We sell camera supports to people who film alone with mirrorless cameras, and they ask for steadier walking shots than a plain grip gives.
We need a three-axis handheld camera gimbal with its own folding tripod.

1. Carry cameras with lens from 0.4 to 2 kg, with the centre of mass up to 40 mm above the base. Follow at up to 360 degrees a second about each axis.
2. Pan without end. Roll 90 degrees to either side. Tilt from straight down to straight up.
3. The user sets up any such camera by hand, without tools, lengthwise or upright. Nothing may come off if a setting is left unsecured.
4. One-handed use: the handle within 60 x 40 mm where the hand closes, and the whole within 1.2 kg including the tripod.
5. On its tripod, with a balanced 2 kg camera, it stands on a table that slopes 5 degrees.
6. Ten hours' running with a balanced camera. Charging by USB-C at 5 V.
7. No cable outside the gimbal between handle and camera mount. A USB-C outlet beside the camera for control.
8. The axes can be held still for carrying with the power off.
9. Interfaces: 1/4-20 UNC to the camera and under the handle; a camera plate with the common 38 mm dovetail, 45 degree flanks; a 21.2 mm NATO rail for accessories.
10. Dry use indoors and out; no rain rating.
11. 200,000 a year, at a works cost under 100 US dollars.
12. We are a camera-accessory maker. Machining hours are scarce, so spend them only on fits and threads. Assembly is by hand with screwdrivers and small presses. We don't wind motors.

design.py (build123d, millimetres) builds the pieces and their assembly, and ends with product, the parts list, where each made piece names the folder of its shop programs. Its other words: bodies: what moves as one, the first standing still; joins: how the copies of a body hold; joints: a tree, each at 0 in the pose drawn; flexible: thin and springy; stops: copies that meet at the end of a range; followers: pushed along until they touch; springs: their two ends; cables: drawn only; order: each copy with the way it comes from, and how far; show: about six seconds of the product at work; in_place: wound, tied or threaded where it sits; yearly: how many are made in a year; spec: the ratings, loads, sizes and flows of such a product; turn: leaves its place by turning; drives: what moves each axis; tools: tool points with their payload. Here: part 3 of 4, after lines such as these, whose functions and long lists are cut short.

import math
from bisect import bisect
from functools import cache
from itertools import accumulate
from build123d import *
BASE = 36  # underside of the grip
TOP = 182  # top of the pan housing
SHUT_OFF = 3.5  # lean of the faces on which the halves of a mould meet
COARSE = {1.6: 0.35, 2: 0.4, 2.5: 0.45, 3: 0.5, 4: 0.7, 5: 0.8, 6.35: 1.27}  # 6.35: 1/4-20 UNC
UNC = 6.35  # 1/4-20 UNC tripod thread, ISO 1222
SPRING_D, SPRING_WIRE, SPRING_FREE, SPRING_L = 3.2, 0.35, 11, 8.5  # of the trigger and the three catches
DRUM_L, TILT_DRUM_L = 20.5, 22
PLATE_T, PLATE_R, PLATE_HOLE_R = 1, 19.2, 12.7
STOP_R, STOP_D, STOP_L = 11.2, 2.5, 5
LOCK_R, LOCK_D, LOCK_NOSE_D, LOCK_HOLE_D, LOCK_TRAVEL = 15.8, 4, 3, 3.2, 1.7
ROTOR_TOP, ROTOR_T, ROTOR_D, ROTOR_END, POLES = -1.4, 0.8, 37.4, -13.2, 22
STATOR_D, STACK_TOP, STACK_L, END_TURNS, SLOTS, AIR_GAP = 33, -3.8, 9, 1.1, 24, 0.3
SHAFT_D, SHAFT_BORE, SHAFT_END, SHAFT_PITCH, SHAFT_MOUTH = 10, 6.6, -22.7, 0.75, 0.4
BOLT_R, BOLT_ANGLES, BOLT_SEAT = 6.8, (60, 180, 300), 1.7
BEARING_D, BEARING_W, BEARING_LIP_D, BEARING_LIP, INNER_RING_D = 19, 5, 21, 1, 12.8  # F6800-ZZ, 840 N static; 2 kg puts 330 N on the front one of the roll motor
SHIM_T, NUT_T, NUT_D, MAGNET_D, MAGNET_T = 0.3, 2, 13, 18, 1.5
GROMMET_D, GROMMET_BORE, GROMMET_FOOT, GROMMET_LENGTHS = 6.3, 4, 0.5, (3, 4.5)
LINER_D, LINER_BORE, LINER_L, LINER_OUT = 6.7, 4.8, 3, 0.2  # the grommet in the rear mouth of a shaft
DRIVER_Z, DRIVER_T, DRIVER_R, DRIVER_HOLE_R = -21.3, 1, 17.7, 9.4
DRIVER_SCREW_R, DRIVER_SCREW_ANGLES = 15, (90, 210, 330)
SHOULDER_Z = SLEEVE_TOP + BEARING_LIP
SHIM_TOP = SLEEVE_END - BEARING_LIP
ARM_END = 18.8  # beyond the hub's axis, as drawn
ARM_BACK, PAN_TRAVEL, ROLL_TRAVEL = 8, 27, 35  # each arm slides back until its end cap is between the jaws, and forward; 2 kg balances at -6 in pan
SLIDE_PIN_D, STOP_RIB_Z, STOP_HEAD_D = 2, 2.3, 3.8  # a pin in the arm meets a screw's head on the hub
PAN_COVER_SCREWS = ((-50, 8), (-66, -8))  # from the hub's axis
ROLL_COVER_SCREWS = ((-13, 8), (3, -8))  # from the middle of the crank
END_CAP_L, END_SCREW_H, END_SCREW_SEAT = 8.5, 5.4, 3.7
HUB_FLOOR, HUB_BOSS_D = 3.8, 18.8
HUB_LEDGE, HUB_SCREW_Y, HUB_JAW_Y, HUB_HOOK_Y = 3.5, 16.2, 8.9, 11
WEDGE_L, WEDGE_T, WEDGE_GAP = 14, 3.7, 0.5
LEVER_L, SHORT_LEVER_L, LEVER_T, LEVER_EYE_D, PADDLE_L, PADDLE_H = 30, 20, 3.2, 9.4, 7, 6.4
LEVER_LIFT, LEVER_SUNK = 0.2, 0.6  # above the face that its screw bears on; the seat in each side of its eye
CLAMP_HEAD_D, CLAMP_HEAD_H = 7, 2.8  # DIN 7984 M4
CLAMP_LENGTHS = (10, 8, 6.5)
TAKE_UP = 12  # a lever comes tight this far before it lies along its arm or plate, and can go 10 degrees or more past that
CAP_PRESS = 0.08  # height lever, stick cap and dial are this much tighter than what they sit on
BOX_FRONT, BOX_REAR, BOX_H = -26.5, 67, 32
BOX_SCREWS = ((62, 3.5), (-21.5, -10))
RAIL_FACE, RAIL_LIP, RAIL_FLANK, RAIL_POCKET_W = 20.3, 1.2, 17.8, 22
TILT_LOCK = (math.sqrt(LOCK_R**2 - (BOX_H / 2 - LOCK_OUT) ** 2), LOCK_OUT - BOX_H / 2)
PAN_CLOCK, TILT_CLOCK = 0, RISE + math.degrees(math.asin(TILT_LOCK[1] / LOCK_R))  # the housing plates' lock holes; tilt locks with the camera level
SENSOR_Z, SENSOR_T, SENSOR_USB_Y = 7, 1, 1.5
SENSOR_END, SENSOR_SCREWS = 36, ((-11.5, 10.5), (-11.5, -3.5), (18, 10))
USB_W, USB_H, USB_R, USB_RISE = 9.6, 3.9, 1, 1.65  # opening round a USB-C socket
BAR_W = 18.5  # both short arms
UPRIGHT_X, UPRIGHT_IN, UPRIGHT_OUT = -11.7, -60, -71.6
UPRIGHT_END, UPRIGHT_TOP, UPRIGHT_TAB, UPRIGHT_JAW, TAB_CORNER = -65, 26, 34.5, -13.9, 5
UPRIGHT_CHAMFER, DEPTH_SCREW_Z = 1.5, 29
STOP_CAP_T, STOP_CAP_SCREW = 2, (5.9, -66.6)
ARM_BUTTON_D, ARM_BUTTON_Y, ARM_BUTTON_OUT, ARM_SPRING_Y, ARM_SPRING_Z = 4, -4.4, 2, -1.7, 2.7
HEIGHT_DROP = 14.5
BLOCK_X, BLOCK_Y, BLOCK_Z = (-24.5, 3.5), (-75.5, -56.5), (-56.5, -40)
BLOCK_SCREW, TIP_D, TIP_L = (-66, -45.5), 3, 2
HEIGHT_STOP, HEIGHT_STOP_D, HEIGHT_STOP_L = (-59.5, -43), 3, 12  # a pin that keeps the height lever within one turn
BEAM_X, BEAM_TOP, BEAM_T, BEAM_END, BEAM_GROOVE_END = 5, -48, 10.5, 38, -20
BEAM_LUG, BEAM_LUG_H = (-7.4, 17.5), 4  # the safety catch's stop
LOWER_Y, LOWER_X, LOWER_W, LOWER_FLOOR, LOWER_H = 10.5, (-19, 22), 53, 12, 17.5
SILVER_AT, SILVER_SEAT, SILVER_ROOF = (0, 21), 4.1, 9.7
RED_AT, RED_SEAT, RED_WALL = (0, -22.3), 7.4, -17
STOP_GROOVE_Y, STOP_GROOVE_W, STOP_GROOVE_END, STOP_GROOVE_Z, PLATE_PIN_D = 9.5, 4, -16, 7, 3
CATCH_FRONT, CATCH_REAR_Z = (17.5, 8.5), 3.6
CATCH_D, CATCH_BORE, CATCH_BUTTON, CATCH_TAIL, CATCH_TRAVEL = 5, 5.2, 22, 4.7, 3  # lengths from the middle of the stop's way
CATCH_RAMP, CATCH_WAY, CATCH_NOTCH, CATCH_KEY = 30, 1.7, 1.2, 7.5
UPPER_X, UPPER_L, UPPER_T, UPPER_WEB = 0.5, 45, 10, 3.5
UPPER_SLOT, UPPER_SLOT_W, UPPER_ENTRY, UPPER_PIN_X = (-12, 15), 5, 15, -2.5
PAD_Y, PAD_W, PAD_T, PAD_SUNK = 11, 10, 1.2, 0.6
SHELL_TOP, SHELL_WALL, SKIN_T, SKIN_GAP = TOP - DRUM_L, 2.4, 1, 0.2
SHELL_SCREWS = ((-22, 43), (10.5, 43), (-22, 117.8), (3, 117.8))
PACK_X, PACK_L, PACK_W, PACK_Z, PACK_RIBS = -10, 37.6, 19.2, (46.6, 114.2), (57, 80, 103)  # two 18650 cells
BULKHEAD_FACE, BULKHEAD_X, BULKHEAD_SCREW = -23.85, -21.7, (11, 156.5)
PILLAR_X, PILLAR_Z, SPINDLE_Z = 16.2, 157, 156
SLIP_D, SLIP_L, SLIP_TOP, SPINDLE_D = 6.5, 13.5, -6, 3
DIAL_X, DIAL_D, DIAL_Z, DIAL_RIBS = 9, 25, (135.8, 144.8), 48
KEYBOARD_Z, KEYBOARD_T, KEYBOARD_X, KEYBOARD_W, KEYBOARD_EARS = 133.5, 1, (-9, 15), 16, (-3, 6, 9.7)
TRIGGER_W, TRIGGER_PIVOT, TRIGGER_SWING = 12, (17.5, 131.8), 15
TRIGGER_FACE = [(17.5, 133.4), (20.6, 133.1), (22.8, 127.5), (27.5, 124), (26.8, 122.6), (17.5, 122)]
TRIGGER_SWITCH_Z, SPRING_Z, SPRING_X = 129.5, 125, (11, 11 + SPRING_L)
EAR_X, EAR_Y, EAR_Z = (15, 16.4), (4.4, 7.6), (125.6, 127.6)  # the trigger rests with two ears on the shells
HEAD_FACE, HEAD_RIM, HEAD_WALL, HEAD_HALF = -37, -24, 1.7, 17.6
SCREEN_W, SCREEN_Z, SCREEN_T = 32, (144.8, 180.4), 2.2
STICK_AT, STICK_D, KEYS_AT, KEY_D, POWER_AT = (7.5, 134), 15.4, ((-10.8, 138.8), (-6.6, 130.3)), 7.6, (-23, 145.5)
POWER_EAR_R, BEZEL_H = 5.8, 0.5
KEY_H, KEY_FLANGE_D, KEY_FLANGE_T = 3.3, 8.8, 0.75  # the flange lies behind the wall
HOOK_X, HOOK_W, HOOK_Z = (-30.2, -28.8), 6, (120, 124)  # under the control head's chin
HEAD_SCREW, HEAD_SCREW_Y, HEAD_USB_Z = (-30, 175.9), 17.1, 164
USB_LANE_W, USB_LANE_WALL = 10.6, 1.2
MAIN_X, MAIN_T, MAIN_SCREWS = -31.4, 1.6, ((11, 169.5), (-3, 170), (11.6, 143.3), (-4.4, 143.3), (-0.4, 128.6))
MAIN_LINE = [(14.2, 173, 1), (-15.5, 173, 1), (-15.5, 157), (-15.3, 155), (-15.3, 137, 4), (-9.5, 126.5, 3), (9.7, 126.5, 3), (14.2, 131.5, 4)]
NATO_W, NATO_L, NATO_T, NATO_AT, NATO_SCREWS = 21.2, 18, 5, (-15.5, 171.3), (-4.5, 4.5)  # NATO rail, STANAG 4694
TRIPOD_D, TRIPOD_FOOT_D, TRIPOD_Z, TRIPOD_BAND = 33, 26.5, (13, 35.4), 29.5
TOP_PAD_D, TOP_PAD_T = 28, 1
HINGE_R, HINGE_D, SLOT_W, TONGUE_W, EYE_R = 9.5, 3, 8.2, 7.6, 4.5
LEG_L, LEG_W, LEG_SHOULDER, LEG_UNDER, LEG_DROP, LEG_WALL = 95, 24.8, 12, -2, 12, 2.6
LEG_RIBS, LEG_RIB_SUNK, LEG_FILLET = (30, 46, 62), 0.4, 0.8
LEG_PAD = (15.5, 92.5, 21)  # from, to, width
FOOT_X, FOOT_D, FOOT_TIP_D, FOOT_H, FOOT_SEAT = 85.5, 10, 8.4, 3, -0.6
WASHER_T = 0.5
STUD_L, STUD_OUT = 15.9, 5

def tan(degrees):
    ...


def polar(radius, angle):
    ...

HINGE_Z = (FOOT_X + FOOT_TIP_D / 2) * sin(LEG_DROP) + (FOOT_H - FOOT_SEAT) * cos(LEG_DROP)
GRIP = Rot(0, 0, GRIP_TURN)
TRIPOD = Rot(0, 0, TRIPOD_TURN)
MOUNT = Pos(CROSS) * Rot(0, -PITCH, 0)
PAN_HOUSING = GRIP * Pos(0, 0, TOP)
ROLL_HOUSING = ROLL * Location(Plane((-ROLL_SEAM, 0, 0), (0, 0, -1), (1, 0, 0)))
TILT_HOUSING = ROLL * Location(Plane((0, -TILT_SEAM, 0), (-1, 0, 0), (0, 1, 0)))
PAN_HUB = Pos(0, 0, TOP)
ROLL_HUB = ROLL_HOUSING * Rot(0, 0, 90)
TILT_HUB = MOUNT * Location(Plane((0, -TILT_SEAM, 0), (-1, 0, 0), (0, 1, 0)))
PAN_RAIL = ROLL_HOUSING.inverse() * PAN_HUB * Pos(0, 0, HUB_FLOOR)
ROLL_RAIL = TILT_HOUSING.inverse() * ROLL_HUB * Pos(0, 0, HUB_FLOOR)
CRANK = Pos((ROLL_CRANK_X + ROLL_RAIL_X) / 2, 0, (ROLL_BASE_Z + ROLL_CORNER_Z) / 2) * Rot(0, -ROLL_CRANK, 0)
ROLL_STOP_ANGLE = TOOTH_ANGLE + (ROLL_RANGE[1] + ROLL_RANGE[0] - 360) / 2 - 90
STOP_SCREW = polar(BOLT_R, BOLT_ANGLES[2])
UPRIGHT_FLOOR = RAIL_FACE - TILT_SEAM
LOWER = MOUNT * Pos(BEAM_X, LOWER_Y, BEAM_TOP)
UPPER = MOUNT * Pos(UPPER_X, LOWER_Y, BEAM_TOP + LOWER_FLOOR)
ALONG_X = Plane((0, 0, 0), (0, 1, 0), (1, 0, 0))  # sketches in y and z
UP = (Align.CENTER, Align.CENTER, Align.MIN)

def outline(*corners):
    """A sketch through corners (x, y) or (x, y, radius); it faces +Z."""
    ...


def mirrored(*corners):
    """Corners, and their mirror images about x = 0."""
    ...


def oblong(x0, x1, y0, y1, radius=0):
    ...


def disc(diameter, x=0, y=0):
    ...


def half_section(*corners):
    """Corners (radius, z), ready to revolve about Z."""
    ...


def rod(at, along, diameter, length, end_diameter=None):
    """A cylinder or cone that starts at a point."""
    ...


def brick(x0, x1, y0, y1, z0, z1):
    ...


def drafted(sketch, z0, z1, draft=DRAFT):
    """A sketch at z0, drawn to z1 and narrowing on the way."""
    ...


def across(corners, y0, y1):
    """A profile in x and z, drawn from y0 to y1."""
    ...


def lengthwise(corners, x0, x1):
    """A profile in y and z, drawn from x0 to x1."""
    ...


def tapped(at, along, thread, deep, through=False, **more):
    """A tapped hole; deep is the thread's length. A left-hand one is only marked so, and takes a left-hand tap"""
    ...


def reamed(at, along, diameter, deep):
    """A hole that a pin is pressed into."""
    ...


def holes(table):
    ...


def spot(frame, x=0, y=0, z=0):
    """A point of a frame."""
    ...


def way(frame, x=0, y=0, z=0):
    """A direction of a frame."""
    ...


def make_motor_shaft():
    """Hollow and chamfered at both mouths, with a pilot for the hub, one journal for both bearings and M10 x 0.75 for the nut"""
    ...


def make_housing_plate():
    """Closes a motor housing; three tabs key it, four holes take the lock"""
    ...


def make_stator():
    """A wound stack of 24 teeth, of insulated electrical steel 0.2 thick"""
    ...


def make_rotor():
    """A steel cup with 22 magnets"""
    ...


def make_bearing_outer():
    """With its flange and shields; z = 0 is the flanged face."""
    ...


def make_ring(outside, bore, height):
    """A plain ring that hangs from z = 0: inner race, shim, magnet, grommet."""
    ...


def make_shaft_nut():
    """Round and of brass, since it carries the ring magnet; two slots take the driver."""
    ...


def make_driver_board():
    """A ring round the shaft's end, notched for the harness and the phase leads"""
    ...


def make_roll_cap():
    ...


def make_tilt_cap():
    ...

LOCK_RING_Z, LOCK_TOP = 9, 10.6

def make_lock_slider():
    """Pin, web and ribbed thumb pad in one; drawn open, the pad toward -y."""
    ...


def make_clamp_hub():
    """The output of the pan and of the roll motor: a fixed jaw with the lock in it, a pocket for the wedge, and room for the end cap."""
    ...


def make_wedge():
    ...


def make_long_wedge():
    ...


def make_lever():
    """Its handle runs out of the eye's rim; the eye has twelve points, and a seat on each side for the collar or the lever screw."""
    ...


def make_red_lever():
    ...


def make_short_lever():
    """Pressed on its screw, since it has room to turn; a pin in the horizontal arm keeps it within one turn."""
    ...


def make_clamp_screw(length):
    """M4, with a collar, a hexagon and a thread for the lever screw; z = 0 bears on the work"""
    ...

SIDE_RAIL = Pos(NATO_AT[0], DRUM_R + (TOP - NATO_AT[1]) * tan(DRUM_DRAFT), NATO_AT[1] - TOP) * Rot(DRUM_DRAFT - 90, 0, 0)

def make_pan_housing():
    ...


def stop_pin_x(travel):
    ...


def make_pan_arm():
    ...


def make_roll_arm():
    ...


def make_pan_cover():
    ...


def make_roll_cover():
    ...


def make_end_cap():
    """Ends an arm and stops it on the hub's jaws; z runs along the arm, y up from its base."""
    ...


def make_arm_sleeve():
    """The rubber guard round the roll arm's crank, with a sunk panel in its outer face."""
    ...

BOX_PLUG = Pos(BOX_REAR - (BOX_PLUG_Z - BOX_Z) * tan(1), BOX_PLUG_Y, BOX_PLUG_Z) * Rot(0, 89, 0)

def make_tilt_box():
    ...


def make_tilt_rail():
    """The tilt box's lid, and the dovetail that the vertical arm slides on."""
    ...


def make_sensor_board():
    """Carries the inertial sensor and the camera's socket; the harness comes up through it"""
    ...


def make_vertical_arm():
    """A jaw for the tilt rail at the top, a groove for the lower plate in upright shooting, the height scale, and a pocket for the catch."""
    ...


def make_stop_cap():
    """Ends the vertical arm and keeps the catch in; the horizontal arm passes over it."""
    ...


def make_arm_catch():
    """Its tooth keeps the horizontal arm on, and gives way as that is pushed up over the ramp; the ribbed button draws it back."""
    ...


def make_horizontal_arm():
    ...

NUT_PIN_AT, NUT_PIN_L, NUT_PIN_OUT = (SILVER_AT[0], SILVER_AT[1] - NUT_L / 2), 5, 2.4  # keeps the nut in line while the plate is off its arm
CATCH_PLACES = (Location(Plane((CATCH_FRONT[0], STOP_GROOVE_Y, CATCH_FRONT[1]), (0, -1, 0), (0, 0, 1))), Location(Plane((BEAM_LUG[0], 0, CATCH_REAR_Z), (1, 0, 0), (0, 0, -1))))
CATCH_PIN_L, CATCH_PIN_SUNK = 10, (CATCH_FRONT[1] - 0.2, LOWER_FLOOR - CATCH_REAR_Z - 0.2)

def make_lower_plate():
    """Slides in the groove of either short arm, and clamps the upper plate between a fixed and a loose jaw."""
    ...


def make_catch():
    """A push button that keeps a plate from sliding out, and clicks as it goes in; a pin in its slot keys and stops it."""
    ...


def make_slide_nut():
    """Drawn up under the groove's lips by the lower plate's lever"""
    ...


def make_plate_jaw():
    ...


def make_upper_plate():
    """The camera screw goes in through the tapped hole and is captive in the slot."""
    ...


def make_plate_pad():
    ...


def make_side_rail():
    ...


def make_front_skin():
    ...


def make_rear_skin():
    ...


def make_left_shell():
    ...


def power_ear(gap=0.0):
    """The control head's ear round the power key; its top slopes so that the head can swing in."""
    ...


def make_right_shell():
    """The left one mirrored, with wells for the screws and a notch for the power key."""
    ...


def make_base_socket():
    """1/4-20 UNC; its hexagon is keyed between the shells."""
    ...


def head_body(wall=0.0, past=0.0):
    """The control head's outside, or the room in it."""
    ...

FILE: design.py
def head_ports():
    """What the two side cores form: the USB-C opening, the power key's hole and both screw seats."""
    x = MAIN_X + MAIN_T + USB_RISE
    usb = across([(x + a * USB_H / 2, HEAD_USB_Z + b * USB_W / 2, USB_R) for a, b in ((-1, -1), (1, -1), (1, 1), (-1, 1))], -20, -15)
    power = rod((POWER_AT[0], -20, POWER_AT[1]), (0, 1, 0), KEY_D + 0.5, 5)
    seat = Plane((HEAD_SCREW[0], HEAD_SCREW_Y, HEAD_SCREW[1]), z_dir=(0, -1, 0)) * Solid.revolve(half_section((0, -3), (2.3, -3), (2.3, -0.05), (1.1, 1.15), (1.1, 2), (0, 2)), 360, Axis.Z)
    return [usb, power, seat.mirror(Plane.XZ)], [seat]


def head_hook_notch():
    """Frees the back of the hook, and widens toward the rim"""
    grown = (HEAD_RIM + 1 - HOOK_X[1]) * tan(SHUT_OFF)
    return Location(ALONG_X) * drafted(oblong(-HOOK_W / 2 - grown, HOOK_W / 2 + grown, HOOK_Z[0] - grown, HOOK_Z[1] + 2), HEAD_RIM + 1, HOOK_X[1], SHUT_OFF)


def head_usb_lane():
    """Lets the USB-C socket pass from the rim to its opening"""
    lane = oblong(USB_LANE_WALL - HEAD_HALF, 2 * HEAD_WALL - HEAD_HALF, HEAD_USB_Z - USB_LANE_W / 2, HEAD_USB_Z + USB_LANE_W / 2)
    return Location(ALONG_X) * drafted(lane, HEAD_RIM + 0.2, MAIN_X + MAIN_T + USB_RISE, 2)


def make_control_head():
    """Holds the screen, the keys and the main board; a hook at its chin and two screws fix it."""
    floor, half = HEAD_FACE + SCREEN_T + 1.4, SCREEN_W / 2
    with BuildPart() as room:
        add(head_body(HEAD_WALL, 0.2))
        add(brick(HEAD_FACE, floor, -20, 20, SCREEN_Z[0] - 1.4, 190), mode=Mode.SUBTRACT)
        add([rod((HEAD_FACE, y, z), (1, 0, 0), 3.7, MAIN_X - HEAD_FACE, 3.4) for y, z in MAIN_SCREWS], mode=Mode.SUBTRACT)
    with BuildPart() as head:
        add(head_body())
        add(rod((HEAD_FACE + 0.3, *STICK_AT), (-1, 0, 0), STICK_D + 2.8, 1, STICK_D + 1.6))
        add([rod((HEAD_FACE + 0.1, *at), (-1, 0, 0), KEY_D + 3, BEZEL_H + 0.1, KEY_D + 1.3) for at in KEYS_AT])
        add(room.part, mode=Mode.SUBTRACT)
        add(across(power_ear(), -HEAD_HALF + 0.05, HEAD_WALL - HEAD_HALF))
        add(rod((POWER_AT[0], 0.2 - HEAD_HALF, POWER_AT[1]), (0, -1, 0), 2 * POWER_EAR_R - 0.2, BEZEL_H + 0.15, KEY_D + 1.3))
        add([head_hook_notch(), head_usb_lane()], mode=Mode.SUBTRACT)
        add(brick(*HOOK_X, -HOOK_W / 2, HOOK_W / 2, *HOOK_Z))
        add(lengthwise([(a * (half + 0.1), z, 3.7) for a, z in ((-1, SCREEN_Z[0] - 0.1), (1, SCREEN_Z[0] - 0.1), (1, SCREEN_Z[1] + 0.1), (-1, SCREEN_Z[1] + 0.1))], HEAD_FACE - 1, HEAD_FACE + SCREEN_T), mode=Mode.SUBTRACT)
        add(brick(HEAD_FACE, floor + 0.5, -5, 7, 175, 177), mode=Mode.SUBTRACT)
        add([rod((HEAD_FACE - 2, y, z), (1, 0, 0), d, 4) for (y, z), d in ((STICK_AT, STICK_D), *((at, KEY_D + 0.5) for at in KEYS_AT))], mode=Mode.SUBTRACT)
        add([rod((HEAD_FACE + HEAD_WALL, y, z), (1, 0, 0), 1.15, 8) for y, z in MAIN_SCREWS], mode=Mode.SUBTRACT)
        add([port for side in head_ports() for port in side], mode=Mode.SUBTRACT)
    return head.part


def make_main_board():
    """Its x is the grip's y, its y the height"""
    with BuildPart() as board:
        extrude(outline(*MAIN_LINE), MAIN_T)
        with Locations(MAIN_SCREWS):
            Hole(0.85)
    return board.part


KEYBOARD_LINE = [(x, side * y) for side in (1, -1) for x, y in [(KEYBOARD_X[0], KEYBOARD_W / 2), (KEYBOARD_EARS[0], KEYBOARD_W / 2), (KEYBOARD_EARS[0], KEYBOARD_EARS[2]), (KEYBOARD_EARS[1], KEYBOARD_EARS[2]),
                                                                (KEYBOARD_EARS[1], KEYBOARD_W / 2), (KEYBOARD_X[1] - 2.5, KEYBOARD_W / 2), (KEYBOARD_X[1], KEYBOARD_W / 2 - 2.5)][::side]]


def make_key_board():
    """Carries the dial's encoder and the trigger's switch; its ears lie in both shells"""
    with BuildPart() as board:
        extrude(outline(*((x, y, 0.6) for x, y in KEYBOARD_LINE)), KEYBOARD_T)
    return board.part


STEM_D = 2.5  # of the joystick and the trigger switch
CAP_BORE = STEM_D - CAP_PRESS


def make_key():
    """Goes in from behind, and lies between the wall and its switch; z = 0 is the top of the plunger."""
    with BuildPart() as key:
        revolve(half_section((0, 0), (KEY_FLANGE_D / 2, 0), (KEY_FLANGE_D / 2 - 0.02, KEY_FLANGE_T), (KEY_D / 2, KEY_FLANGE_T), (KEY_D / 2 - 0.05, KEY_H, 0.5), (2.4, KEY_H), (0, KEY_H - 0.15)), Axis.Z)
    return key.part


def make_joystick_cap():
    """A drum with a flared foot and a studded top; z = 0 is the top of the stick."""
    with BuildPart() as cap:
        revolve(half_section((0, 0), (CAP_BORE / 2, 0), (CAP_BORE / 2, -3), (2.4, -3), (2.5, 0), (4.3, 0), (4.5, -2.3), (5.6, -4), (6.8, -4), (6.75, -3.2), (5.7, -1.8), (5.6, 1.5, 0.8), (0, 1.5)), Axis.Z)
        studs = [(1.5 * i, 1.5 * j) for i in range(-3, 4) for j in range(-3, 4) if math.hypot(i, j) < 2.9]
        add([rod((x, y, 1.4), (0, 0, 1), 1.1, 0.45, 0.6) for x, y in studs])
    return cap.part


DIAL_SHAFT_D, DIAL_SHAFT_FLAT, DIAL_SHAFT_TOP = 3, 1, 143
DIAL_FILLET = 1  # inside, under the top, at the wall and at the boss


def make_dial():
    """A ribbed cup over the encoder, keyed on the flat of its shaft; z = 0 is its rim."""
    r, high, socket = DIAL_D / 2, DIAL_Z[1] - DIAL_Z[0], DIAL_SHAFT_TOP - DIAL_Z[0]
    with BuildPart() as dial:
        revolve(half_section((0, high), (r - 0.8, high), (r - 0.15, high - 0.6), (r, 0), (r - 1.8, 0), (r - 2, socket, DIAL_FILLET), (2.9, socket, DIAL_FILLET), (2.8, socket - 3.4), (0, socket - 3.4)), Axis.Z)
        flute = Solid.extrude(Pos(0, 0, 0.8) * outline((r - 0.4, 0), (r + 0.3, -0.7), (r + 0.3, 0.7)), (-0.15, 0, high))
        add([Rot(0, 0, 360 * k / DIAL_RIBS) * flute for k in range(DIAL_RIBS)], mode=Mode.SUBTRACT)
        extrude(dial_shaft_section(CAP_PRESS), socket, mode=Mode.SUBTRACT)
    return dial.part


def dial_shaft_section(less=0.0):
    return disc(DIAL_SHAFT_D - less) - oblong(DIAL_SHAFT_FLAT, 3, -3, 3)


TRIGGER_PUSH_X = 15


def make_trigger():
    """A hollow finger piece on two trunnions, with a pusher for the switch and two ears that stop it on the shells."""
    (x, z), half = TRIGGER_PIVOT, TRIGGER_W / 2
    face = [(px, pz, 0.6 * (0 < k < 5)) for k, (px, pz) in enumerate(TRIGGER_FACE)]
    with BuildPart() as trigger:
        add(across(face, -half, half))
        add(Location(ALONG_X) * drafted(oblong(-half, half, 110, 140), x, 30, 2), mode=Mode.INTERSECT)
        add(Location(ALONG_X) * drafted(oblong(1.6 - half, half - 1.6, SPRING_Z - 1.9, SPRING_Z + 2.4, 1), x, SPRING_X[1], 2), mode=Mode.SUBTRACT)
        add(rod((x, -half - 1.7, z), (0, 1, 0), 2.3, TRIGGER_W + 3.4))
        add(Location(ALONG_X) * drafted(oblong(-2, 2, TRIGGER_SWITCH_Z - 1.1, TRIGGER_SWITCH_Z + 0.3, 0.3), x + 0.1, TRIGGER_PUSH_X, 2))
        for side in (1, -1):
            add(brick(EAR_X[0], x + 0.1, *sorted((side * EAR_Y[0], side * half)), *EAR_Z))
            add(brick(*EAR_X, *sorted((side * y for y in EAR_Y)), *EAR_Z))
    return trigger.part


def make_trigger_spring():
    """Returns the trigger, or a catch"""
    with BuildPart() as spring:
        extrude(disc(SPRING_D) - disc(SPRING_D - 2 * SPRING_WIRE), SPRING_L)
    return spring.part


# ---- Tripod
LEG_CROWN = TRIPOD_D / 2 - HINGE_R
NECK = [(-EYE_R, -EYE_R, EYE_R), (LEG_SHOULDER - 4, -EYE_R, 3), (LEG_SHOULDER + 2, LEG_UNDER), (LEG_SHOULDER + 2, LEG_CROWN - 0.5), (8, LEG_CROWN - 0.5), (2, EYE_R), (-EYE_R, EYE_R, EYE_R)]
LEG = Pos(HINGE_R, 0, HINGE_Z) * Rot(0, LEG_DROP, 0)
HINGE_REACH = math.sqrt((TRIPOD_D / 2) ** 2 - HINGE_R**2)
TRIPOD_HOLES = [tapped((0, 0, TRIPOD_Z[1] - 0.4), (0, 0, -1), UNC, STUD_L - STUD_OUT + 1, pitch=COARSE[UNC]),
                *(reamed(spot(Rot(0, 0, 120 * k), HINGE_R, -HINGE_REACH, HINGE_Z), way(Rot(0, 0, 120 * k), y=1), HINGE_D, 2 * HINGE_REACH) for k in range(3))]


def leg_slot():
    """Open below and outward; the leg's neck stops under its roof."""
    roof = [spot(LEG, x, 0, z + 0.02)[::2] for x, z in ((-1.5, EYE_R + 0.3), (2, EYE_R + 0.3), (2.9, EYE_R + 0.3), (8, LEG_CROWN - 0.5), (14, LEG_CROWN + 1.5))]
    inner = HINGE_R - EYE_R - 0.3
    with BuildPart() as slot:
        add(across([(inner - 0.3, 10), (inner, HINGE_Z + 3), roof[0], *roof[2:], (roof[-1][0], 10)], -6, 6))
        add(drafted(oblong(0, 30, -SLOT_W / 2 - 0.13, SLOT_W / 2 + 0.13), 10, 33, 0.6), mode=Mode.INTERSECT)
    return slot.part


@cache
def tripod_hub_casting():
    r, (z0, z1) = TRIPOD_D / 2, TRIPOD_Z
    with BuildPart() as hub:
        revolve(half_section((0, z0), (TRIPOD_FOOT_D / 2, z0, 2), (r - 0.1, TRIPOD_BAND, 8), (r, z1), (TOP_PAD_D / 2 + 0.15, z1), (TOP_PAD_D / 2 + 0.1, z1 - 0.4), (0, z1 - 0.4)), Axis.Z)
        add([Rot(0, 0, 120 * k) * leg_slot() for k in range(3)], mode=Mode.SUBTRACT)
        add([drafted(disc(5.4, *polar(10.4, 60 + 120 * k)), z1, HINGE_Z + 3.5, 3) for k in range(3)], mode=Mode.SUBTRACT)
        add([rod((0, 0, z1), (0, 0, -1), 4.8, 10, 4.2), rod((0, 0, z0 - 1), (0, 0, 1), 5.6, 5, 5)], mode=Mode.SUBTRACT)
    return hub.part


def make_tripod_hub():
    with BuildPart() as hub:
        add(tripod_hub_casting())
        holes(TRIPOD_HOLES)
    return hub.part


def make_tripod_pad():
    with BuildPart() as pad:
        extrude(disc(TOP_PAD_D) - disc(UNC + 0.6), TOP_PAD_T)
    return pad.part


def crown(depth=0.0):
    """Folded, the three legs make one round handle."""
    return rod((-10, 0, -HINGE_R), (1, 0, 0), TRIPOD_D - 2 * depth, LEG_L + 20)


def pad_field(gap=0.0):
    x0, x1, wide = LEG_PAD
    return Solid.extrude(oblong(x0 + gap, x1 - gap, gap - wide / 2, wide / 2 - gap, 6.4 - gap), (0, 0, 10))


def leg_plan(wall=0.0):
    w = LEG_W / 2 - wall
    return outline((LEG_SHOULDER + wall, -w, 4.5 - wall), (LEG_L - wall, -w, 8.5 - wall), (LEG_L - wall, w, 8.5 - wall), (LEG_SHOULDER + wall, w, 4.5 - wall))


def leg_cells():
    """The pockets between a leg's ribs and round its foot's boss, rounded in every corner"""
    with BuildPart() as cells:
        add(drafted(leg_plan(2), LEG_UNDER, LEG_CROWN, 2))
        add(crown(LEG_WALL), mode=Mode.INTERSECT)
        walls = [*(oblong(x - 0.75, x + 0.75, -15, 15) for x in LEG_RIBS), oblong(LEG_SHOULDER, FOOT_X, -0.8, 0.8), disc(FOOT_D + 0.8, FOOT_X)]
        add([drafted(wall, LEG_CROWN, LEG_UNDER - 1, 1) for wall in walls], mode=Mode.SUBTRACT)
    return [cell.fillet(LEG_FILLET, [edge for edge in cell.edges() if (edge @ 0.5).Z > LEG_UNDER + 0.1]) for cell in cells.solids()]


def make_leg():
    """The hinge's axis is y; a ribbed shell with a bed for its pad and a seat for its foot."""
    with BuildPart() as room:
        add(drafted(leg_plan(2), LEG_UNDER, LEG_UNDER + LEG_RIB_SUNK, 2))
        add(leg_cells())
        add(drafted(disc(FOOT_D + 2.8, FOOT_X), LEG_UNDER, FOOT_SEAT, 2))
        add(drafted(disc(FOOT_D - 3.6, FOOT_X), LEG_UNDER, LEG_CROWN - LEG_WALL - 0.4, 2))
    with BuildPart() as neck:
        add(across(NECK, -TONGUE_W / 2, TONGUE_W / 2))
        add(lengthwise(mirrored((TONGUE_W / 2 - 0.1, -5), (TONGUE_W / 2, 0), (TONGUE_W / 2 - 0.15, 8)), -6, 20), mode=Mode.INTERSECT)
        add(drafted(oblong(4.2, LEG_SHOULDER, -1.8, 1.8, 1), -EYE_R - 0.1, 3, 2), mode=Mode.SUBTRACT)
        add(rod((0, -5, 0), (0, 1, 0), HINGE_D + 0.1, 10), mode=Mode.SUBTRACT)
    with BuildPart() as bed:
        add(pad_field())
        add(crown(SKIN_T), mode=Mode.SUBTRACT)
    with BuildPart() as leg:
        add(drafted(leg_plan(), LEG_UNDER, LEG_CROWN + 1, 2))
        add(crown(), mode=Mode.INTERSECT)
        add([room.part, bed.part], mode=Mode.SUBTRACT)
        add(neck.part)
    return leg.part


def make_leg_pad():
    with BuildPart() as pad:
        add(pad_field(0.25))
        add(crown(-0.1), mode=Mode.INTERSECT)
        add(crown(SKIN_T), mode=Mode.SUBTRACT)
    return pad.part


# ---- Bought parts
def shank(d, length, top=0.0):
    tip = 0.12 * d
    return [(d / 2, top), (d / 2, tip - length), (d / 2 - tip, -length), (0, -length)]


def hexagon(across_flats, z):
    return Pos(0, 0, z) * outline(*(polar(across_flats / math.sqrt(3), 60 * k) for k in range(6)))


def make_cap_screw(d, length, head=None):
    """ISO 4762, or with a head (diameter, height) of another standard."""
    across_head, high = head or ({2: 3.8, 2.5: 4.5, 3: 5.5}[d], d)
    with BuildPart() as screw:
        revolve(half_section((0, high), (across_head / 2 - 0.2, high), (across_head / 2, high - 0.2), (across_head / 2, 0), *shank(d, length)), Axis.Z)
        extrude(hexagon({2: 1.5, 2.5: 2, 3: 2.5, 4: 2.5, UNC: 4}[d], high), -0.55 * high, mode=Mode.SUBTRACT)
    return screw.part


def make_pan_screw(d, length, tapping=False):
    """ISO 7045, or a screw for plastics."""
    head, high = {1.4: (2.6, 1), 1.6: (3.2, 1.3), 2.2: (4.2, 1.83), 2.5: (5, 2.1)}[d]
    point = [(d / 2, 0), (d / 2, 0.8 * d - length), (0.1 * d, -length), (0, -length)]
    with BuildPart() as screw:
        revolve(half_section((0, high), (0.32 * head, high), (head / 2, 0.5 * high), (head / 2, 0), *(point if tapping else shank(d, length))), Axis.Z)
        add([brick(-a, a, -b, b, 0.4 * high, high) for a, b in ((0.25 * head, 0.2), (0.2, 0.25 * head))], mode=Mode.SUBTRACT)
    return screw.part


def make_sunk_screw(d, length):
    """ISO 10642; M1.6 is ISO 14581."""
    head, key, land = {1.6: (3, 1.1, 0.3), 2: (4.5, 1.3, 0), 2.5: (5.6, 1.5, 0)}[d]
    with BuildPart() as screw:
        revolve(half_section((0, 0), (head / 2, 0), *[(head / 2, -land)] * (land > 0), *shank(d, length, (d - head) / 2 - land)), Axis.Z)
        extrude(hexagon(key, 0), -0.36 * d, mode=Mode.SUBTRACT)
    return screw.part

def make_wafer_screw():
    """M2 x 2.5, with a head as wide as a clamp screw's collar."""
    with BuildPart() as screw:
        revolve(half_section((0, LEVER_SUNK), (CLAMP_HEAD_D / 2 - 0.2, LEVER_SUNK), (CLAMP_HEAD_D / 2, LEVER_SUNK - 0.2), (CLAMP_HEAD_D / 2, 0), *shank(2, 2.5)), Axis.Z)
        add([brick(-a, a, -b, b, 0.15, LEVER_SUNK) for a, b in ((1.1, 0.25), (0.25, 1.1))], mode=Mode.SUBTRACT)
    return screw.part


def make_tipped_screw(length):
    """Its brass tip spares the height scale"""
    with BuildPart() as screw:
        add(make_cap_screw(4, length, (CLAMP_HEAD_D, CLAMP_HEAD_H)))
        add(rod((0, 0, 0.1 - length), (0, 0, -1), TIP_D, TIP_L + 0.1))
    return screw.part


def make_dowel(d, length):
    with BuildPart() as pin:
        Cylinder(d / 2, length, align=UP)
        chamfer(pin.edges().filter_by(GeomType.CIRCLE), d / 10)
    return pin.part


def make_wave_washer():
    with BuildPart() as washer:
        extrude(disc(7) - disc(3.2), WASHER_T)
    return washer.part


def make_o_ring():
    with BuildPart() as ring:
        Torus(1.5, 0.5)
    return ring.part


def make_foot():
    with BuildPart() as foot:
        add(rod((0, 0, 0), (0, 0, -1), FOOT_D, FOOT_H, FOOT_TIP_D))
    return foot.part


CAMERA_NECK, CAMERA_THREAD, CAMERA_SCREW_X = UPPER_WEB + PAD_T - PAD_SUNK, 4.5, UPPER_SLOT[0] - 0.2
CAMERA_RING_D, CAMERA_RING_T = 11, 1.5  # folded, it clears the lower plate by 1


def make_camera_screw():
    """1/4-20 UNC with a neck, a coin slot and a finger ring, drawn folded under the head; z = 0 bears on the plate."""
    top = CAMERA_NECK + CAMERA_THREAD
    with BuildPart() as screw:
        revolve(half_section((0, -4), (5.6, -4), (6, -3.6), (6, 0), (2.3, 0), (2.3, CAMERA_NECK), (UNC / 2, CAMERA_NECK), (UNC / 2, top - 0.6), (UNC / 2 - 0.6, top), (0, top)), Axis.Z)
        add(brick(-7, 7, -1, 1, -4, -2), mode=Mode.SUBTRACT)
        add(rod((0, 0, -4), (0, 0, -1), CAMERA_RING_D, CAMERA_RING_T))
        add([rod((0, 0, -4), (0, 0, -1), CAMERA_RING_D - 3, 3), brick(-7, -3.5, -7, 7, -7, -4)], mode=Mode.SUBTRACT)
        add(brick(-3.5, -2, -4.1, 4.1, -4 - CAMERA_RING_T, -4))  # the ring's hinge
    return screw.part


SPINDLE_END = SPINDLE_Z - TOP - 1.5


def make_slip_ring_body():
    return make_ring(SLIP_D, SPINDLE_D + 0.06, SLIP_L)


def make_slip_ring_spindle():
    return make_ring(SPINDLE_D, 1.8, SLIP_TOP - 1 - SPINDLE_END)


def make_pack():
    """Two 18650 cells and their protection board in one sleeve."""
    with BuildPart() as pack:
        extrude(oblong(-PACK_L / 2, PACK_L / 2, -PACK_W / 2, PACK_W / 2, PACK_W / 2), PACK_Z[1] - PACK_Z[0])
    return pack.part


def make_screen():
    with BuildPart() as screen:
        extrude(oblong(-SCREEN_W / 2, SCREEN_W / 2, *SCREEN_Z, 3.6), SCREEN_T)
    return screen.part


# A switch: the height of its body, and its plunger's diameter, length and travel
KEY_SWITCH, POWER_SWITCH, DETECTOR = (1.8, 3, 1.3, 0.25), (3.5, 3.5, 1.5, 0.25), (2.8, STEM_D, 1.2, 1.2)
SWITCH_W, POWER_STEM_Y = 6, -14.9
STICK_BASE, STICK_L, STICK_SWING = 2.6, 6, 10


def make_switch(high, d, length, travel, foot=SWITCH_W / 2):
    """z = 0 is the face that the plunger leaves; a side-push one stands on the end of its -x side."""
    with BuildPart() as switch:
        add(brick(-foot, SWITCH_W / 2 - 0.4 * (foot > SWITCH_W / 2), -SWITCH_W / 2, SWITCH_W / 2, -high, 0))
        add(rod((0, 0, 0), (0, 0, -1), d + 0.06, 1 + travel), mode=Mode.SUBTRACT)
    return switch.part


def make_stem(d, length):
    with BuildPart() as stem:
        add(rod((0, 0, -1), (0, 0, 1), d, length + 1))
    return stem.part


def make_joystick():
    with BuildPart() as joystick:
        extrude(oblong(-6, 6, -6, 6, 2), -STICK_BASE)
        Sphere(2.05, mode=Mode.SUBTRACT)
    return joystick.part


def make_stick():
    with BuildPart() as stick:
        Sphere(2)
        Cylinder(STEM_D / 2, STICK_L, align=UP)
    return stick.part


ENCODER_H = 4.5


def make_encoder():
    with BuildPart() as encoder:
        extrude(oblong(-5, 5, -5, 5, 1) - disc(DIAL_SHAFT_D + 0.06), ENCODER_H)
    return encoder.part


def make_encoder_shaft():
    with BuildPart() as shaft:
        extrude(Pos(0, 0, 0.5) * disc(DIAL_SHAFT_D), ENCODER_H - 0.2)
        extrude(Pos(0, 0, 0.5) * dial_shaft_section(), DIAL_SHAFT_TOP - KEYBOARD_Z - KEYBOARD_T - 0.5)
    return shaft.part


# ---- Places
def facing(frame, at, z, x=None):
    """A frame at a point of another, with its z (and x) as given."""
    return frame * Location(Plane(at, x_dir=x, z_dir=z))


OVER = Rot(180, 0, 0)
HOUSINGS, HUBS = (PAN_HOUSING, ROLL_HOUSING, TILT_HOUSING), (PAN_HUB, ROLL_HUB, TILT_HUB)
CLOCKS = (PAN_CLOCK, 0, TILT_CLOCK)
BEARINGS = (Pos(0, 0, SHOULDER_Z), Pos(0, 0, SHIM_TOP) * OVER)
LOCKS = (PAN_HUB * Pos(0, -LOCK_R), ROLL_HUB * Pos(0, -LOCK_R), TILT_HUB * Pos(*TILT_LOCK))
RAILS = (ROLL_HOUSING * PAN_RAIL, TILT_HOUSING * ROLL_RAIL)
END_CAPS = [facing(rail, (ARM_END, 0, 0), (1, 0, 0), (0, 1, 0)) for rail in RAILS]
WEDGES = [hub * Pos(0, HUB_SCREW_Y, HUB_FLOOR + HUB_LEDGE) for hub in HUBS[:2]]
DEPTH_WEDGE = facing(MOUNT, (UPRIGHT_X, UPRIGHT_FLOOR, DEPTH_SCREW_Z), (0, -1, 0), (1, 0, 0))
# A clamp screw's place: z out of its head, x along its lever
PAN_CLAMP, ROLL_CLAMP = (w * Pos(0, 0, WEDGE_T) * Rot(0, 0, TAKE_UP) for w in WEDGES)
DEPTH_CLAMP = DEPTH_WEDGE * Pos(0, 0, WEDGE_T) * Rot(0, 0, 184)
HEIGHT_CLAMP = facing(MOUNT, (UPRIGHT_X + BAR_W / 2 + TIP_L + 10, *BLOCK_SCREW), (1, 0, 0), (0, -1, 0)) * Rot(0, 0, 15)
LOWER_CLAMP = LOWER * Pos(*SILVER_AT, SILVER_SEAT) * Rot(0, 0, 180 - TAKE_UP)
PLATE_CLAMP = LOWER * Pos(*RED_AT, RED_SEAT) * OVER * Rot(0, 0, TAKE_UP)
HEX_CLAMPS = (PAN_CLAMP, ROLL_CLAMP, DEPTH_CLAMP, LOWER_CLAMP, PLATE_CLAMP)
PADDLE_OUT, PADDLE_IN = Pos(0, 0, LEVER_LIFT), Pos(0, 0, LEVER_LIFT + LEVER_T) * OVER
CATCHES = [LOWER * place for place in CATCH_PLACES]
UPRIGHT = MOUNT * Pos(UPRIGHT_X, 0, 0)
ARM_CATCH = UPRIGHT * Pos(0, UPRIGHT_IN, UPRIGHT_END)
CATCH_SPRINGS = [*(facing(place, (CATCH_TAIL + SPRING_L, 0, 0), (-1, 0, 0)) for place in CATCHES), facing(ARM_CATCH, (0, ARM_SPRING_Y - SPRING_L, ARM_SPRING_Z), (0, 1, 0))]
LEGS = [TRIPOD * Rot(0, 0, 120 * k) * LEG for k in range(3)]
LEG_SHIFT = Pos(0, WASHER_T / 2, 0)
MAIN = facing(GRIP, (MAIN_X, 0, 0), (1, 0, 0), (0, 1, 0))
KEYBOARD = GRIP * Pos(0, 0, KEYBOARD_Z)
ENCODER = KEYBOARD * Pos(DIAL_X, 0, KEYBOARD_T)
STICK = MAIN * Pos(*STICK_AT, -STICK_BASE) * OVER
SWITCHES = [*(MAIN * Pos(*at, -KEY_SWITCH[0]) * OVER for at in KEYS_AT), facing(GRIP, (POWER_AT[0], POWER_STEM_Y + POWER_SWITCH[2], POWER_AT[1]), (0, -1, 0), (1, 0, 0))]
TRIGGER_SWITCH = facing(GRIP, (TRIGGER_PUSH_X - DETECTOR[2], 0, TRIGGER_SWITCH_Z), (1, 0, 0), (0, 0, -1))
SENSOR = TILT_HUB * Pos(0, 0, SENSOR_Z)
DRIVERS = [housing * Pos(0, 0, DRIVER_Z) for housing in HOUSINGS]

if __name__ == "__main__":
    leg, leg_pad, foot, clamp_hub, shaft, stator, rotor = make_leg(), make_leg_pad(), make_foot(), make_clamp_hub(), make_motor_shaft(), make_stator(), make_rotor()
    outer_ring, inner_ring, housing_plate, driver_board = make_bearing_outer(), make_ring(INNER_RING_D, SHAFT_D, BEARING_W), make_housing_plate(), make_driver_board()
    lock_slider, lever_piece, key, end_cap, wedge_piece = make_lock_slider(), make_lever(), make_key(), make_end_cap(), make_wedge()
    board_screw, shaft_screw, clamp_screw, catch, spring = make_pan_screw(1.6, 3), make_cap_screw(2, 6), make_clamp_screw(CLAMP_LENGTHS[0]), make_catch(), make_trigger_spring()
    assembly = Compound(children=[
        GRIP * make_left_shell(),  # Left shell-1
        GRIP * make_right_shell(),  # Right shell-1
        *[facing(GRIP, (x, -3, z), (0, -1, 0)) * make_pan_screw(2.2, 9.5, True) for x, z in SHELL_SCREWS],  # Shell screw
        GRIP * make_front_skin(),  # Front skin-1
        GRIP * make_rear_skin(),  # Rear skin-1
        GRIP * Pos(0, 0, BASE) * Rot(0, 0, 30) * make_base_socket(),  # Base socket-1
        GRIP * Pos(PACK_X, 0, PACK_Z[0]) * make_pack(),  # Battery pack-1
        KEYBOARD * make_key_board(),  # Key board-1
        ENCODER * make_encoder(),  # Dial encoder-1
        ENCODER * make_encoder_shaft(),  # Encoder shaft-1
        GRIP * Pos(DIAL_X, 0, DIAL_Z[0]) * make_dial(),  # Dial-1
        TRIGGER_SWITCH * make_switch(*DETECTOR, KEYBOARD_Z - TRIGGER_SWITCH_Z),  # Trigger switch-1
        TRIGGER_SWITCH * make_stem(*DETECTOR[1:3]),  # Trigger switch stem-1
        GRIP * make_trigger(),  # Trigger-1
        facing(GRIP, (SPRING_X[0], 0, SPRING_Z), (1, 0, 0)) * spring,  # Trigger spring-1
        GRIP * make_control_head(),  # Control head-1
        *[facing(GRIP, (HEAD_SCREW[0], side * HEAD_SCREW_Y, HEAD_SCREW[1]), (0, side, 0)) * make_sunk_screw(2, 5) for side in (1, -1)],  # Head screw
        facing(GRIP, (HEAD_FACE, 0, 0), (1, 0, 0), (0, 1, 0)) * make_screen(),  # Touchscreen-1
        MAIN * make_main_board(),  # Main board-1
        *[MAIN * Pos(*at, MAIN_T) * make_pan_screw(1.4, 4.5) for at in MAIN_SCREWS],  # Main board screw
        *[place * make_switch(*KEY_SWITCH) for place in SWITCHES[:2]],  # Key switch
        *[place * make_stem(*KEY_SWITCH[1:3]) for place in SWITCHES[:2]],  # Key switch stem
        SWITCHES[2] * make_switch(*POWER_SWITCH, POWER_AT[0] - MAIN_X - MAIN_T),  # Power switch-1
        SWITCHES[2] * make_stem(*POWER_SWITCH[1:3]),  # Power switch stem-1
        *[place * Pos(0, 0, kind[2]) * key for place, kind in zip(SWITCHES, (KEY_SWITCH, KEY_SWITCH, POWER_SWITCH))],  # Key
        STICK * make_joystick(),  # Joystick-1
        STICK * make_stick(),  # Joystick stick-1
        STICK * Pos(0, 0, STICK_L) * make_joystick_cap(),  # Joystick cap-1
        PAN_HOUSING * make_pan_housing(),  # Pan housing-1
        *[facing(GRIP, (BULKHEAD_FACE, side * BULKHEAD_SCREW[0], BULKHEAD_SCREW[1]), (-1, 0, 0)) * make_cap_screw(2.5, 6) for side in (1, -1)],  # Bulkhead screw
        facing(GRIP, (PILLAR_X, -5, PILLAR_Z), (0, 1, 0)) * make_dowel(2, 10),  # Pillar pin-1
        PAN_HOUSING * SIDE_RAIL * make_side_rail(),  # Side rail-1
        *[PAN_HOUSING * SIDE_RAIL * Pos(x, 0, NATO_T - 0.05) * make_sunk_screw(2.5, 8) for x in NATO_SCREWS],  # Side rail screw
        PAN_HUB * Pos(0, 0, SLIP_TOP) * make_slip_ring_body(),  # Slip ring-1
        PAN_HOUSING * Pos(0, 0, SLIP_TOP - 1) * make_slip_ring_spindle(),  # Slip ring spindle-1
        *[housing * Pos(0, 0, STACK_TOP) * stator for housing in HOUSINGS],  # Stator
        *[hub * rotor for hub in HUBS],  # Rotor
        *[hub * shaft for hub in HUBS],  # Motor shaft
        *[housing * seat * outer_ring for housing in HOUSINGS for seat in BEARINGS],  # Bearing outer ring
        *[hub * seat * inner_ring for hub in HUBS for seat in BEARINGS],  # Bearing inner ring
        *[hub * Pos(0, 0, SHIM_TOP) * make_ring(11.8, SHAFT_D + 0.1, SHIM_T) for hub in HUBS],  # Shim
        *[hub * Pos(0, 0, SHIM_TOP - SHIM_T) * make_shaft_nut() for hub in HUBS],  # Shaft nut
        *[hub * Pos(0, 0, SHIM_TOP - SHIM_T - NUT_T + MAGNET_T) * make_ring(MAGNET_D, NUT_D, MAGNET_T) for hub in HUBS],  # Ring magnet
        *[housing * Pos(0, 0, -PLATE_T) * Rot(0, 0, clock) * housing_plate for housing, clock in zip(HOUSINGS, CLOCKS)],  # Housing plate
        *[place * driver_board for place in DRIVERS],  # Driver board
        *[place * Pos(*polar(DRIVER_SCREW_R, a)) * OVER * board_screw for place in DRIVERS for a in DRIVER_SCREW_ANGLES],  # Driver screw
        *[hub * Pos(*polar(BOLT_R, a), BOLT_SEAT) * shaft_screw for hub, count in zip(HUBS, (2, 2, 3)) for a in BOLT_ANGLES[:count]],  # Shaft screw
        *[hub * Pos(*STOP_SCREW, HUB_FLOOR) * make_cap_screw(2, 8) for hub in HUBS[:2]],  # Slide stop screw
        *[place * lock_slider for place in LOCKS],  # Lock slider
        *[place * Pos(0, 0, LOCK_RING_Z) * make_o_ring() for place in LOCKS],  # Lock friction ring
        *[hub * clamp_hub for hub in HUBS[:2]],  # Clamp hub
        *[hub * Pos(0, 0, GROMMET_FOOT) * OVER * make_ring(GROMMET_D, GROMMET_BORE, GROMMET_LENGTHS[0]) for hub in HUBS[:2]],  # Grommet
        TILT_HUB * Pos(0, 0, GROMMET_FOOT) * OVER * make_ring(GROMMET_D, GROMMET_BORE, GROMMET_LENGTHS[1]),  # Long grommet-1
        *[hub * Pos(0, 0, SHAFT_END - LINER_OUT + LINER_L) * make_ring(LINER_D, LINER_BORE, LINER_L) for hub in HUBS[1:]],  # Shaft grommet
        ROLL_HUB * Pos(*polar(STOP_R, ROLL_STOP_ANGLE), ROTOR_TOP + 0.1) * make_dowel(STOP_D, STOP_L),  # Roll stop pin-1
        *[place * wedge_piece for place in WEDGES],  # Wedge
        *[place * clamp_screw for place in (PAN_CLAMP, ROLL_CLAMP, PLATE_CLAMP)],  # Clamp screw
        HEIGHT_CLAMP * make_tipped_screw(10),  # Tipped clamp screw-1
        DEPTH_CLAMP * make_clamp_screw(CLAMP_LENGTHS[1]),  # Left-hand clamp screw-1
        LOWER_CLAMP * make_clamp_screw(CLAMP_LENGTHS[2]),  # Short left-hand clamp screw-1
        *[place * lever_piece for place in (PAN_CLAMP * PADDLE_IN, ROLL_CLAMP * PADDLE_IN, DEPTH_CLAMP * PADDLE_OUT)],  # Lever
        HEIGHT_CLAMP * PADDLE_OUT * make_short_lever(),  # Height lever-1
        LOWER_CLAMP * PADDLE_OUT * lever_piece,  # Lower plate lever-1
        PLATE_CLAMP * PADDLE_OUT * make_red_lever(),  # Red lever-1
        *[place * Pos(0, 0, LEVER_LIFT + LEVER_T - LEVER_SUNK) * make_wafer_screw() for place in HEX_CLAMPS],  # Lever screw
        ROLL_HOUSING * make_pan_arm(),  # Pan arm-1
        RAILS[0] * make_pan_cover(),  # Pan arm cover-1
        ROLL_HOUSING * Pos(0, 0, -DRUM_L) * make_roll_cap(),  # Roll cap-1
        TILT_HOUSING * make_roll_arm(),  # Roll arm-1
        TILT_HOUSING * CRANK * make_roll_cover(),  # Roll arm cover-1
        TILT_HOUSING * CRANK * make_arm_sleeve(),  # Arm sleeve-1
        TILT_HOUSING * Pos(0, 0, -TILT_DRUM_L) * make_tilt_cap(),  # Tilt cap-1
        *[frame * Pos(*at, 0.1) * OVER * make_sunk_screw(1.6, 4) for frame, places in ((RAILS[0], PAN_COVER_SCREWS), (TILT_HOUSING * CRANK, ROLL_COVER_SCREWS)) for at in places],  # Cover screw
        *[rail * Pos(stop_pin_x(travel), STOP_SCREW[1], 0.2) * make_dowel(SLIDE_PIN_D, 6) for rail, travel in zip(RAILS, (PAN_TRAVEL, ROLL_TRAVEL))],  # Slide stop pin
        *[place * end_cap for place in END_CAPS],  # End cap
        *[place * Pos(0, END_SCREW_H, END_SCREW_SEAT) * make_cap_screw(2.5, 8) for place in END_CAPS],  # End cap screw
        TILT_HUB * make_tilt_box(),  # Tilt box-1
        TILT_HUB * BOX_PLUG * make_pan_screw(2.5, 4),  # Blanking screw-1
        SENSOR * make_sensor_board(),  # Sensor board-1
        *[SENSOR * Pos(*at, SENSOR_T) * board_screw for at in SENSOR_SCREWS],  # Sensor screw
        TILT_HUB * make_tilt_rail(),  # Tilt rail-1
        *[TILT_HUB * Pos(*at, RAIL_FACE) * make_cap_screw(3, 12) for at in BOX_SCREWS],  # Rail screw
        UPRIGHT * make_vertical_arm(),  # Vertical arm-1
        DEPTH_WEDGE * make_long_wedge(),  # Long wedge-1
        UPRIGHT * Pos(0, 0, UPRIGHT_END) * make_stop_cap(),  # Stop cap-1
        *[UPRIGHT * Pos(side * STOP_CAP_SCREW[0], STOP_CAP_SCREW[1], UPRIGHT_END - STOP_CAP_T + 0.05) * OVER * make_sunk_screw(2, 6) for side in (1, -1)],  # Stop cap screw
        ARM_CATCH * make_arm_catch(),  # Arm catch-1
        MOUNT * make_horizontal_arm(),  # Horizontal arm-1
        facing(MOUNT, (0, *HEIGHT_STOP), (1, 0, 0)) * make_dowel(HEIGHT_STOP_D, HEIGHT_STOP_L),  # Height stop pin-1
        LOWER * make_lower_plate(),  # Lower plate-1
        LOWER * Pos(*SILVER_AT) * make_slide_nut(),  # Slide nut-1
        LOWER * Pos(*NUT_PIN_AT, -NUT_PIN_OUT) * make_dowel(SLIDE_PIN_D, NUT_PIN_L),  # Nut key pin-1
        LOWER * Pos(*RED_AT, LOWER_FLOOR) * make_plate_jaw(),  # Plate jaw-1
        CATCHES[0] * catch,  # Front catch-1
        CATCHES[0] * Pos(-CATCH_KEY, 0, -CATCH_PIN_SUNK[0]) * make_dowel(SLIDE_PIN_D, CATCH_PIN_L),  # Front catch pin-1
        CATCHES[1] * catch,  # Rear catch-1
        CATCHES[1] * Pos(-CATCH_KEY, 0, -CATCH_PIN_SUNK[1]) * make_dowel(SLIDE_PIN_D, CATCH_PIN_L),  # Rear catch pin-1
        *[place * spring for place in CATCH_SPRINGS],  # Catch spring
        UPPER * make_upper_plate(),  # Upper plate-1
        *[UPPER * Pos(0, side * PAD_Y, UPPER_T - PAD_SUNK) * make_plate_pad() for side in (1, -1)],  # Plate pad
        UPPER * Pos(UPPER_PIN_X, STOP_GROOVE_Y, -4.4) * make_dowel(PLATE_PIN_D, 10),  # Plate stop pin-1
        UPPER * Pos(CAMERA_SCREW_X, 0, UPPER_T - UPPER_WEB) * make_camera_screw(),  # Camera screw-1
        TRIPOD * make_tripod_hub(),  # Tripod hub-1
        Pos(0, 0, BASE - TOP_PAD_T) * make_tripod_pad(),  # Tripod pad-1
        Pos(0, 0, BASE + STUD_OUT - STUD_L) * make_dowel(UNC, STUD_L),  # Tripod stud-1
        *[place * LEG_SHIFT * leg for place in LEGS],  # Leg
        *[place * LEG_SHIFT * leg_pad for place in LEGS],  # Leg pad
        *[place * LEG_SHIFT * Pos(FOOT_X, 0, FOOT_SEAT) * foot for place in LEGS],  # Foot
        *[facing(place, (0, -9, 0), (0, 1, 0)) * make_dowel(HINGE_D, 18) for place in LEGS],  # Leg pin
        *[facing(place, (0, (WASHER_T - TONGUE_W) / 2, 0), (0, -1, 0)) * make_wave_washer() for place in LEGS],  # Wave washer
    ])


# ---- Sockets on the boards, in each board's x and y, on the driver boards by radius and angle
DRIVER_PLUG_R, DRIVER_PLUGS = 13.6, {"in": 55, "on": 125, "motor": 295}
MAIN_PLUGS = {"pack": (-6.6, 134.4), "motors": (5.6, 138.2), "keys": (6.9, 131.8), "screen": (4.2, 163.4)}
KEYBOARD_PLUG, SENSOR_PLUG = (-4, 0), (13, 0)
PLUG_RISE, PLUG_PITCH, HARNESS_D = 0.9, 1.2, 1.8  # five cores of AWG 28
KEY_PLUG_PITCH = 1  # JST SHL at both ends of the key lead; the pack and the motors have Pico-EZmate plugs
OVER_MAGNET = SHAFT_END - 1.3  # the harness crosses behind the shaft at this level


def copies(name, *numbers):
    return [f"{name}-{n}" for n in numbers or (1,)]


def ones(*names):
    return [f"{name}-1" for name in names]


def made(folder, material, finish, **more):
    return {"folder": folder, "material": material, "finish": finish, **more}


def bought(name, material, finish, grams, *threads):
    return {"bought": name, "material": material, "finish": finish, "grams": grams, **({"threads": list(threads)} if threads else {})}


def thread(male, d, start, end, pitch=None, y=0, **more):
    return {"male": male, "d": d, "pitch": pitch or COARSE[d], "from": [0, y, start], "to": [0, y, end], **more}


def joint(name, kind, on, frame, axis=(0, 0, 1), span=None, **more):
    """A joint that moves the body of the same name."""
    return {"name": name, "type": kind, "on": on, "moves": name, "at": spot(frame), "axis": way(frame, *axis), **({"range": list(span)} if span else {}), **more}


def clamp(name, on, frame, swing, hand=1):
    """A lever on its screw, drawn tight. The swing is what a hand uses"""
    return joint(name, "screw", on, frame, span=sorted((0, hand * swing)), pitch=hand * COARSE[4])


def stops(name, *ends):
    return [{"joint": name, "at": at, "between": [a, b]} for at, a, b in ends]


def put(names, frame=Pos(), side=(0, 0, 1), travel=30):
    return {"put": [names] if isinstance(names, str) else names, "from": way(frame, *side), "travel": travel}


def led(names, frame, *moves):
    return {"put": [names] if isinstance(names, str) else names, "path": [way(frame, *move) for move in moves]}


def first(name):
    return {"put": [name]}


def group(name, *steps):
    return {"group": name, "steps": list(steps)}


def run(body, frame, *points):
    return [[body, spot(frame, *point)] for point in points]


def cable(d, finish, *runs):
    stations = [station for r in runs for station in r]
    points = [Vector(s[1]) for s in stations]
    legs = [(b - a).normalized() for a, b in zip(points, points[1:])]
    headings = [legs[0], *((a + b).normalized() for a, b in zip(legs, legs[1:])), legs[-1]]
    return {"d": d, "finish": finish, "through": [[*s, [round(v, 3) for v in h]] for s, h in zip(stations, headings)]}


BLACK, GRAPHITE, STEEL, DOWN = "#26282d plastic", "#2b2e35 paint", "stainless steel", (0, 0, -1)
ANODISED, RUBBER = "#24262b anodised", "#22252b rubber"
MOTOR = "frameless brushless gimbal motor 3309, 24 slots, 22 poles of N42H, 7.2 V, 2.5 ohm, 0.087 N m/A, 2.3 A peak"
BEARING = "flanged ball bearing F6800-ZZ 10 x 19 x 5"
DEPTH_RANGE = (-BOX_SCREWS[0][0] + 2.75 - UPRIGHT_X + BAR_W / 2, -BOX_SCREWS[1][0] - 2.75 - UPRIGHT_X - BAR_W / 2)
HEIGHT_RANGE = (-HEIGHT_DROP, -BOX_H / 2 - BLOCK_Z[1])
LOWER_RANGE = (-15, BEAM_LUG[1] - 2 - LOWER_Y - CATCH_D / 2)
UPPER_RANGE = (STOP_GROOVE_END + PLATE_PIN_D / 2 + BEAM_X - UPPER_X - UPPER_PIN_X, CATCH_FRONT[0] - CATCH_D / 2 - PLATE_PIN_D / 2 + BEAM_X - UPPER_X - UPPER_PIN_X)
SHAFT_SCREWS = (copies("Shaft screw", 1, 2) + ["Slide stop screw-1"], copies("Shaft screw", 3, 4) + ["Slide stop screw-2"], copies("Shaft screw", 5, 6, 7))
HOUSING_NAMES, HUB_NAMES = ones("Pan housing", "Pan arm", "Roll arm"), ("Clamp hub-1", "Clamp hub-2", "Tilt box-1")
GROMMETS, IN_SHAFT = ("Grommet-1", "Grommet-2", "Long grommet-1"), ("Slip ring-1", "Shaft grommet-1", "Shaft grommet-2")
AXES, CARRIERS = ("pan", "roll", "tilt"), ("grip", "pan arm", "roll arm")


def fixed_half(n):
    return [HOUSING_NAMES[n - 1], f"Stator-{n}", f"Housing plate-{n}", f"Driver board-{n}", *copies("Bearing outer ring", 2 * n - 1, 2 * n), *copies("Driver screw", 3 * n - 2, 3 * n - 1, 3 * n)]


def turning_half(n):
    return [HUB_NAMES[n - 1], *(f"{name}-{n}" for name in ("Motor shaft", "Rotor", "Shim", "Shaft nut", "Ring magnet")), GROMMETS[n - 1], IN_SHAFT[n - 1], *copies("Bearing inner ring", 2 * n - 1, 2 * n),
            *SHAFT_SCREWS[n - 1]]


def motor_steps(n, *in_hub):
    """Bearings, shaft and motor go into the housing; then plate, nut, hub and board."""
    frame, bearing = HOUSINGS[n - 1], lambda k: [f"Bearing outer ring-{k}", f"Bearing inner ring-{k}"]
    return [first(HOUSING_NAMES[n - 1]), put(bearing(2 * n - 1), frame), put(bearing(2 * n), frame, DOWN), put(f"Motor shaft-{n}", frame), put([f"Stator-{n}", f"Rotor-{n}"], frame),
            put(f"Housing plate-{n}", frame), put(f"Shim-{n}", frame, DOWN), put(f"Shaft nut-{n}", frame, DOWN), put(f"Ring magnet-{n}", frame, DOWN),
            group(f"lock {n}", first(f"Lock slider-{n}"), put(f"Lock friction ring-{n}", frame, travel=6)),
            group(f"hub {n}", first(HUB_NAMES[n - 1]), put(GROMMETS[n - 1], frame), put(f"@lock {n}", frame, DOWN, 20), *in_hub), put(f"@hub {n}", frame), put(SHAFT_SCREWS[n - 1], frame),
            put(f"Driver board-{n}", frame, DOWN), put(copies("Driver screw", 3 * n - 2, 3 * n - 1, 3 * n), frame, DOWN)]


def lever_steps(frame, *names):
    """The screw is run down on its work first; then the lever goes on where it is to lie."""
    return [put(name, frame, travel=16) for name in names]


def past_catch(step, catch, frame, *move):
    """A step that pushes a catch aside over its ramp."""
    return {**step, "aside": {catch: way(frame, *move)}}


def at_plug(name):
    """Out of a socket on the back of a driver board and over the ring magnet, in its housing's frame."""
    return [(*polar(DRIVER_PLUG_R - out, DRIVER_PLUGS[name]), z) for out, z in ((2, DRIVER_Z - PLUG_RISE), (3.4, OVER_MAGNET + 0.8), (5.4, OVER_MAGNET))]
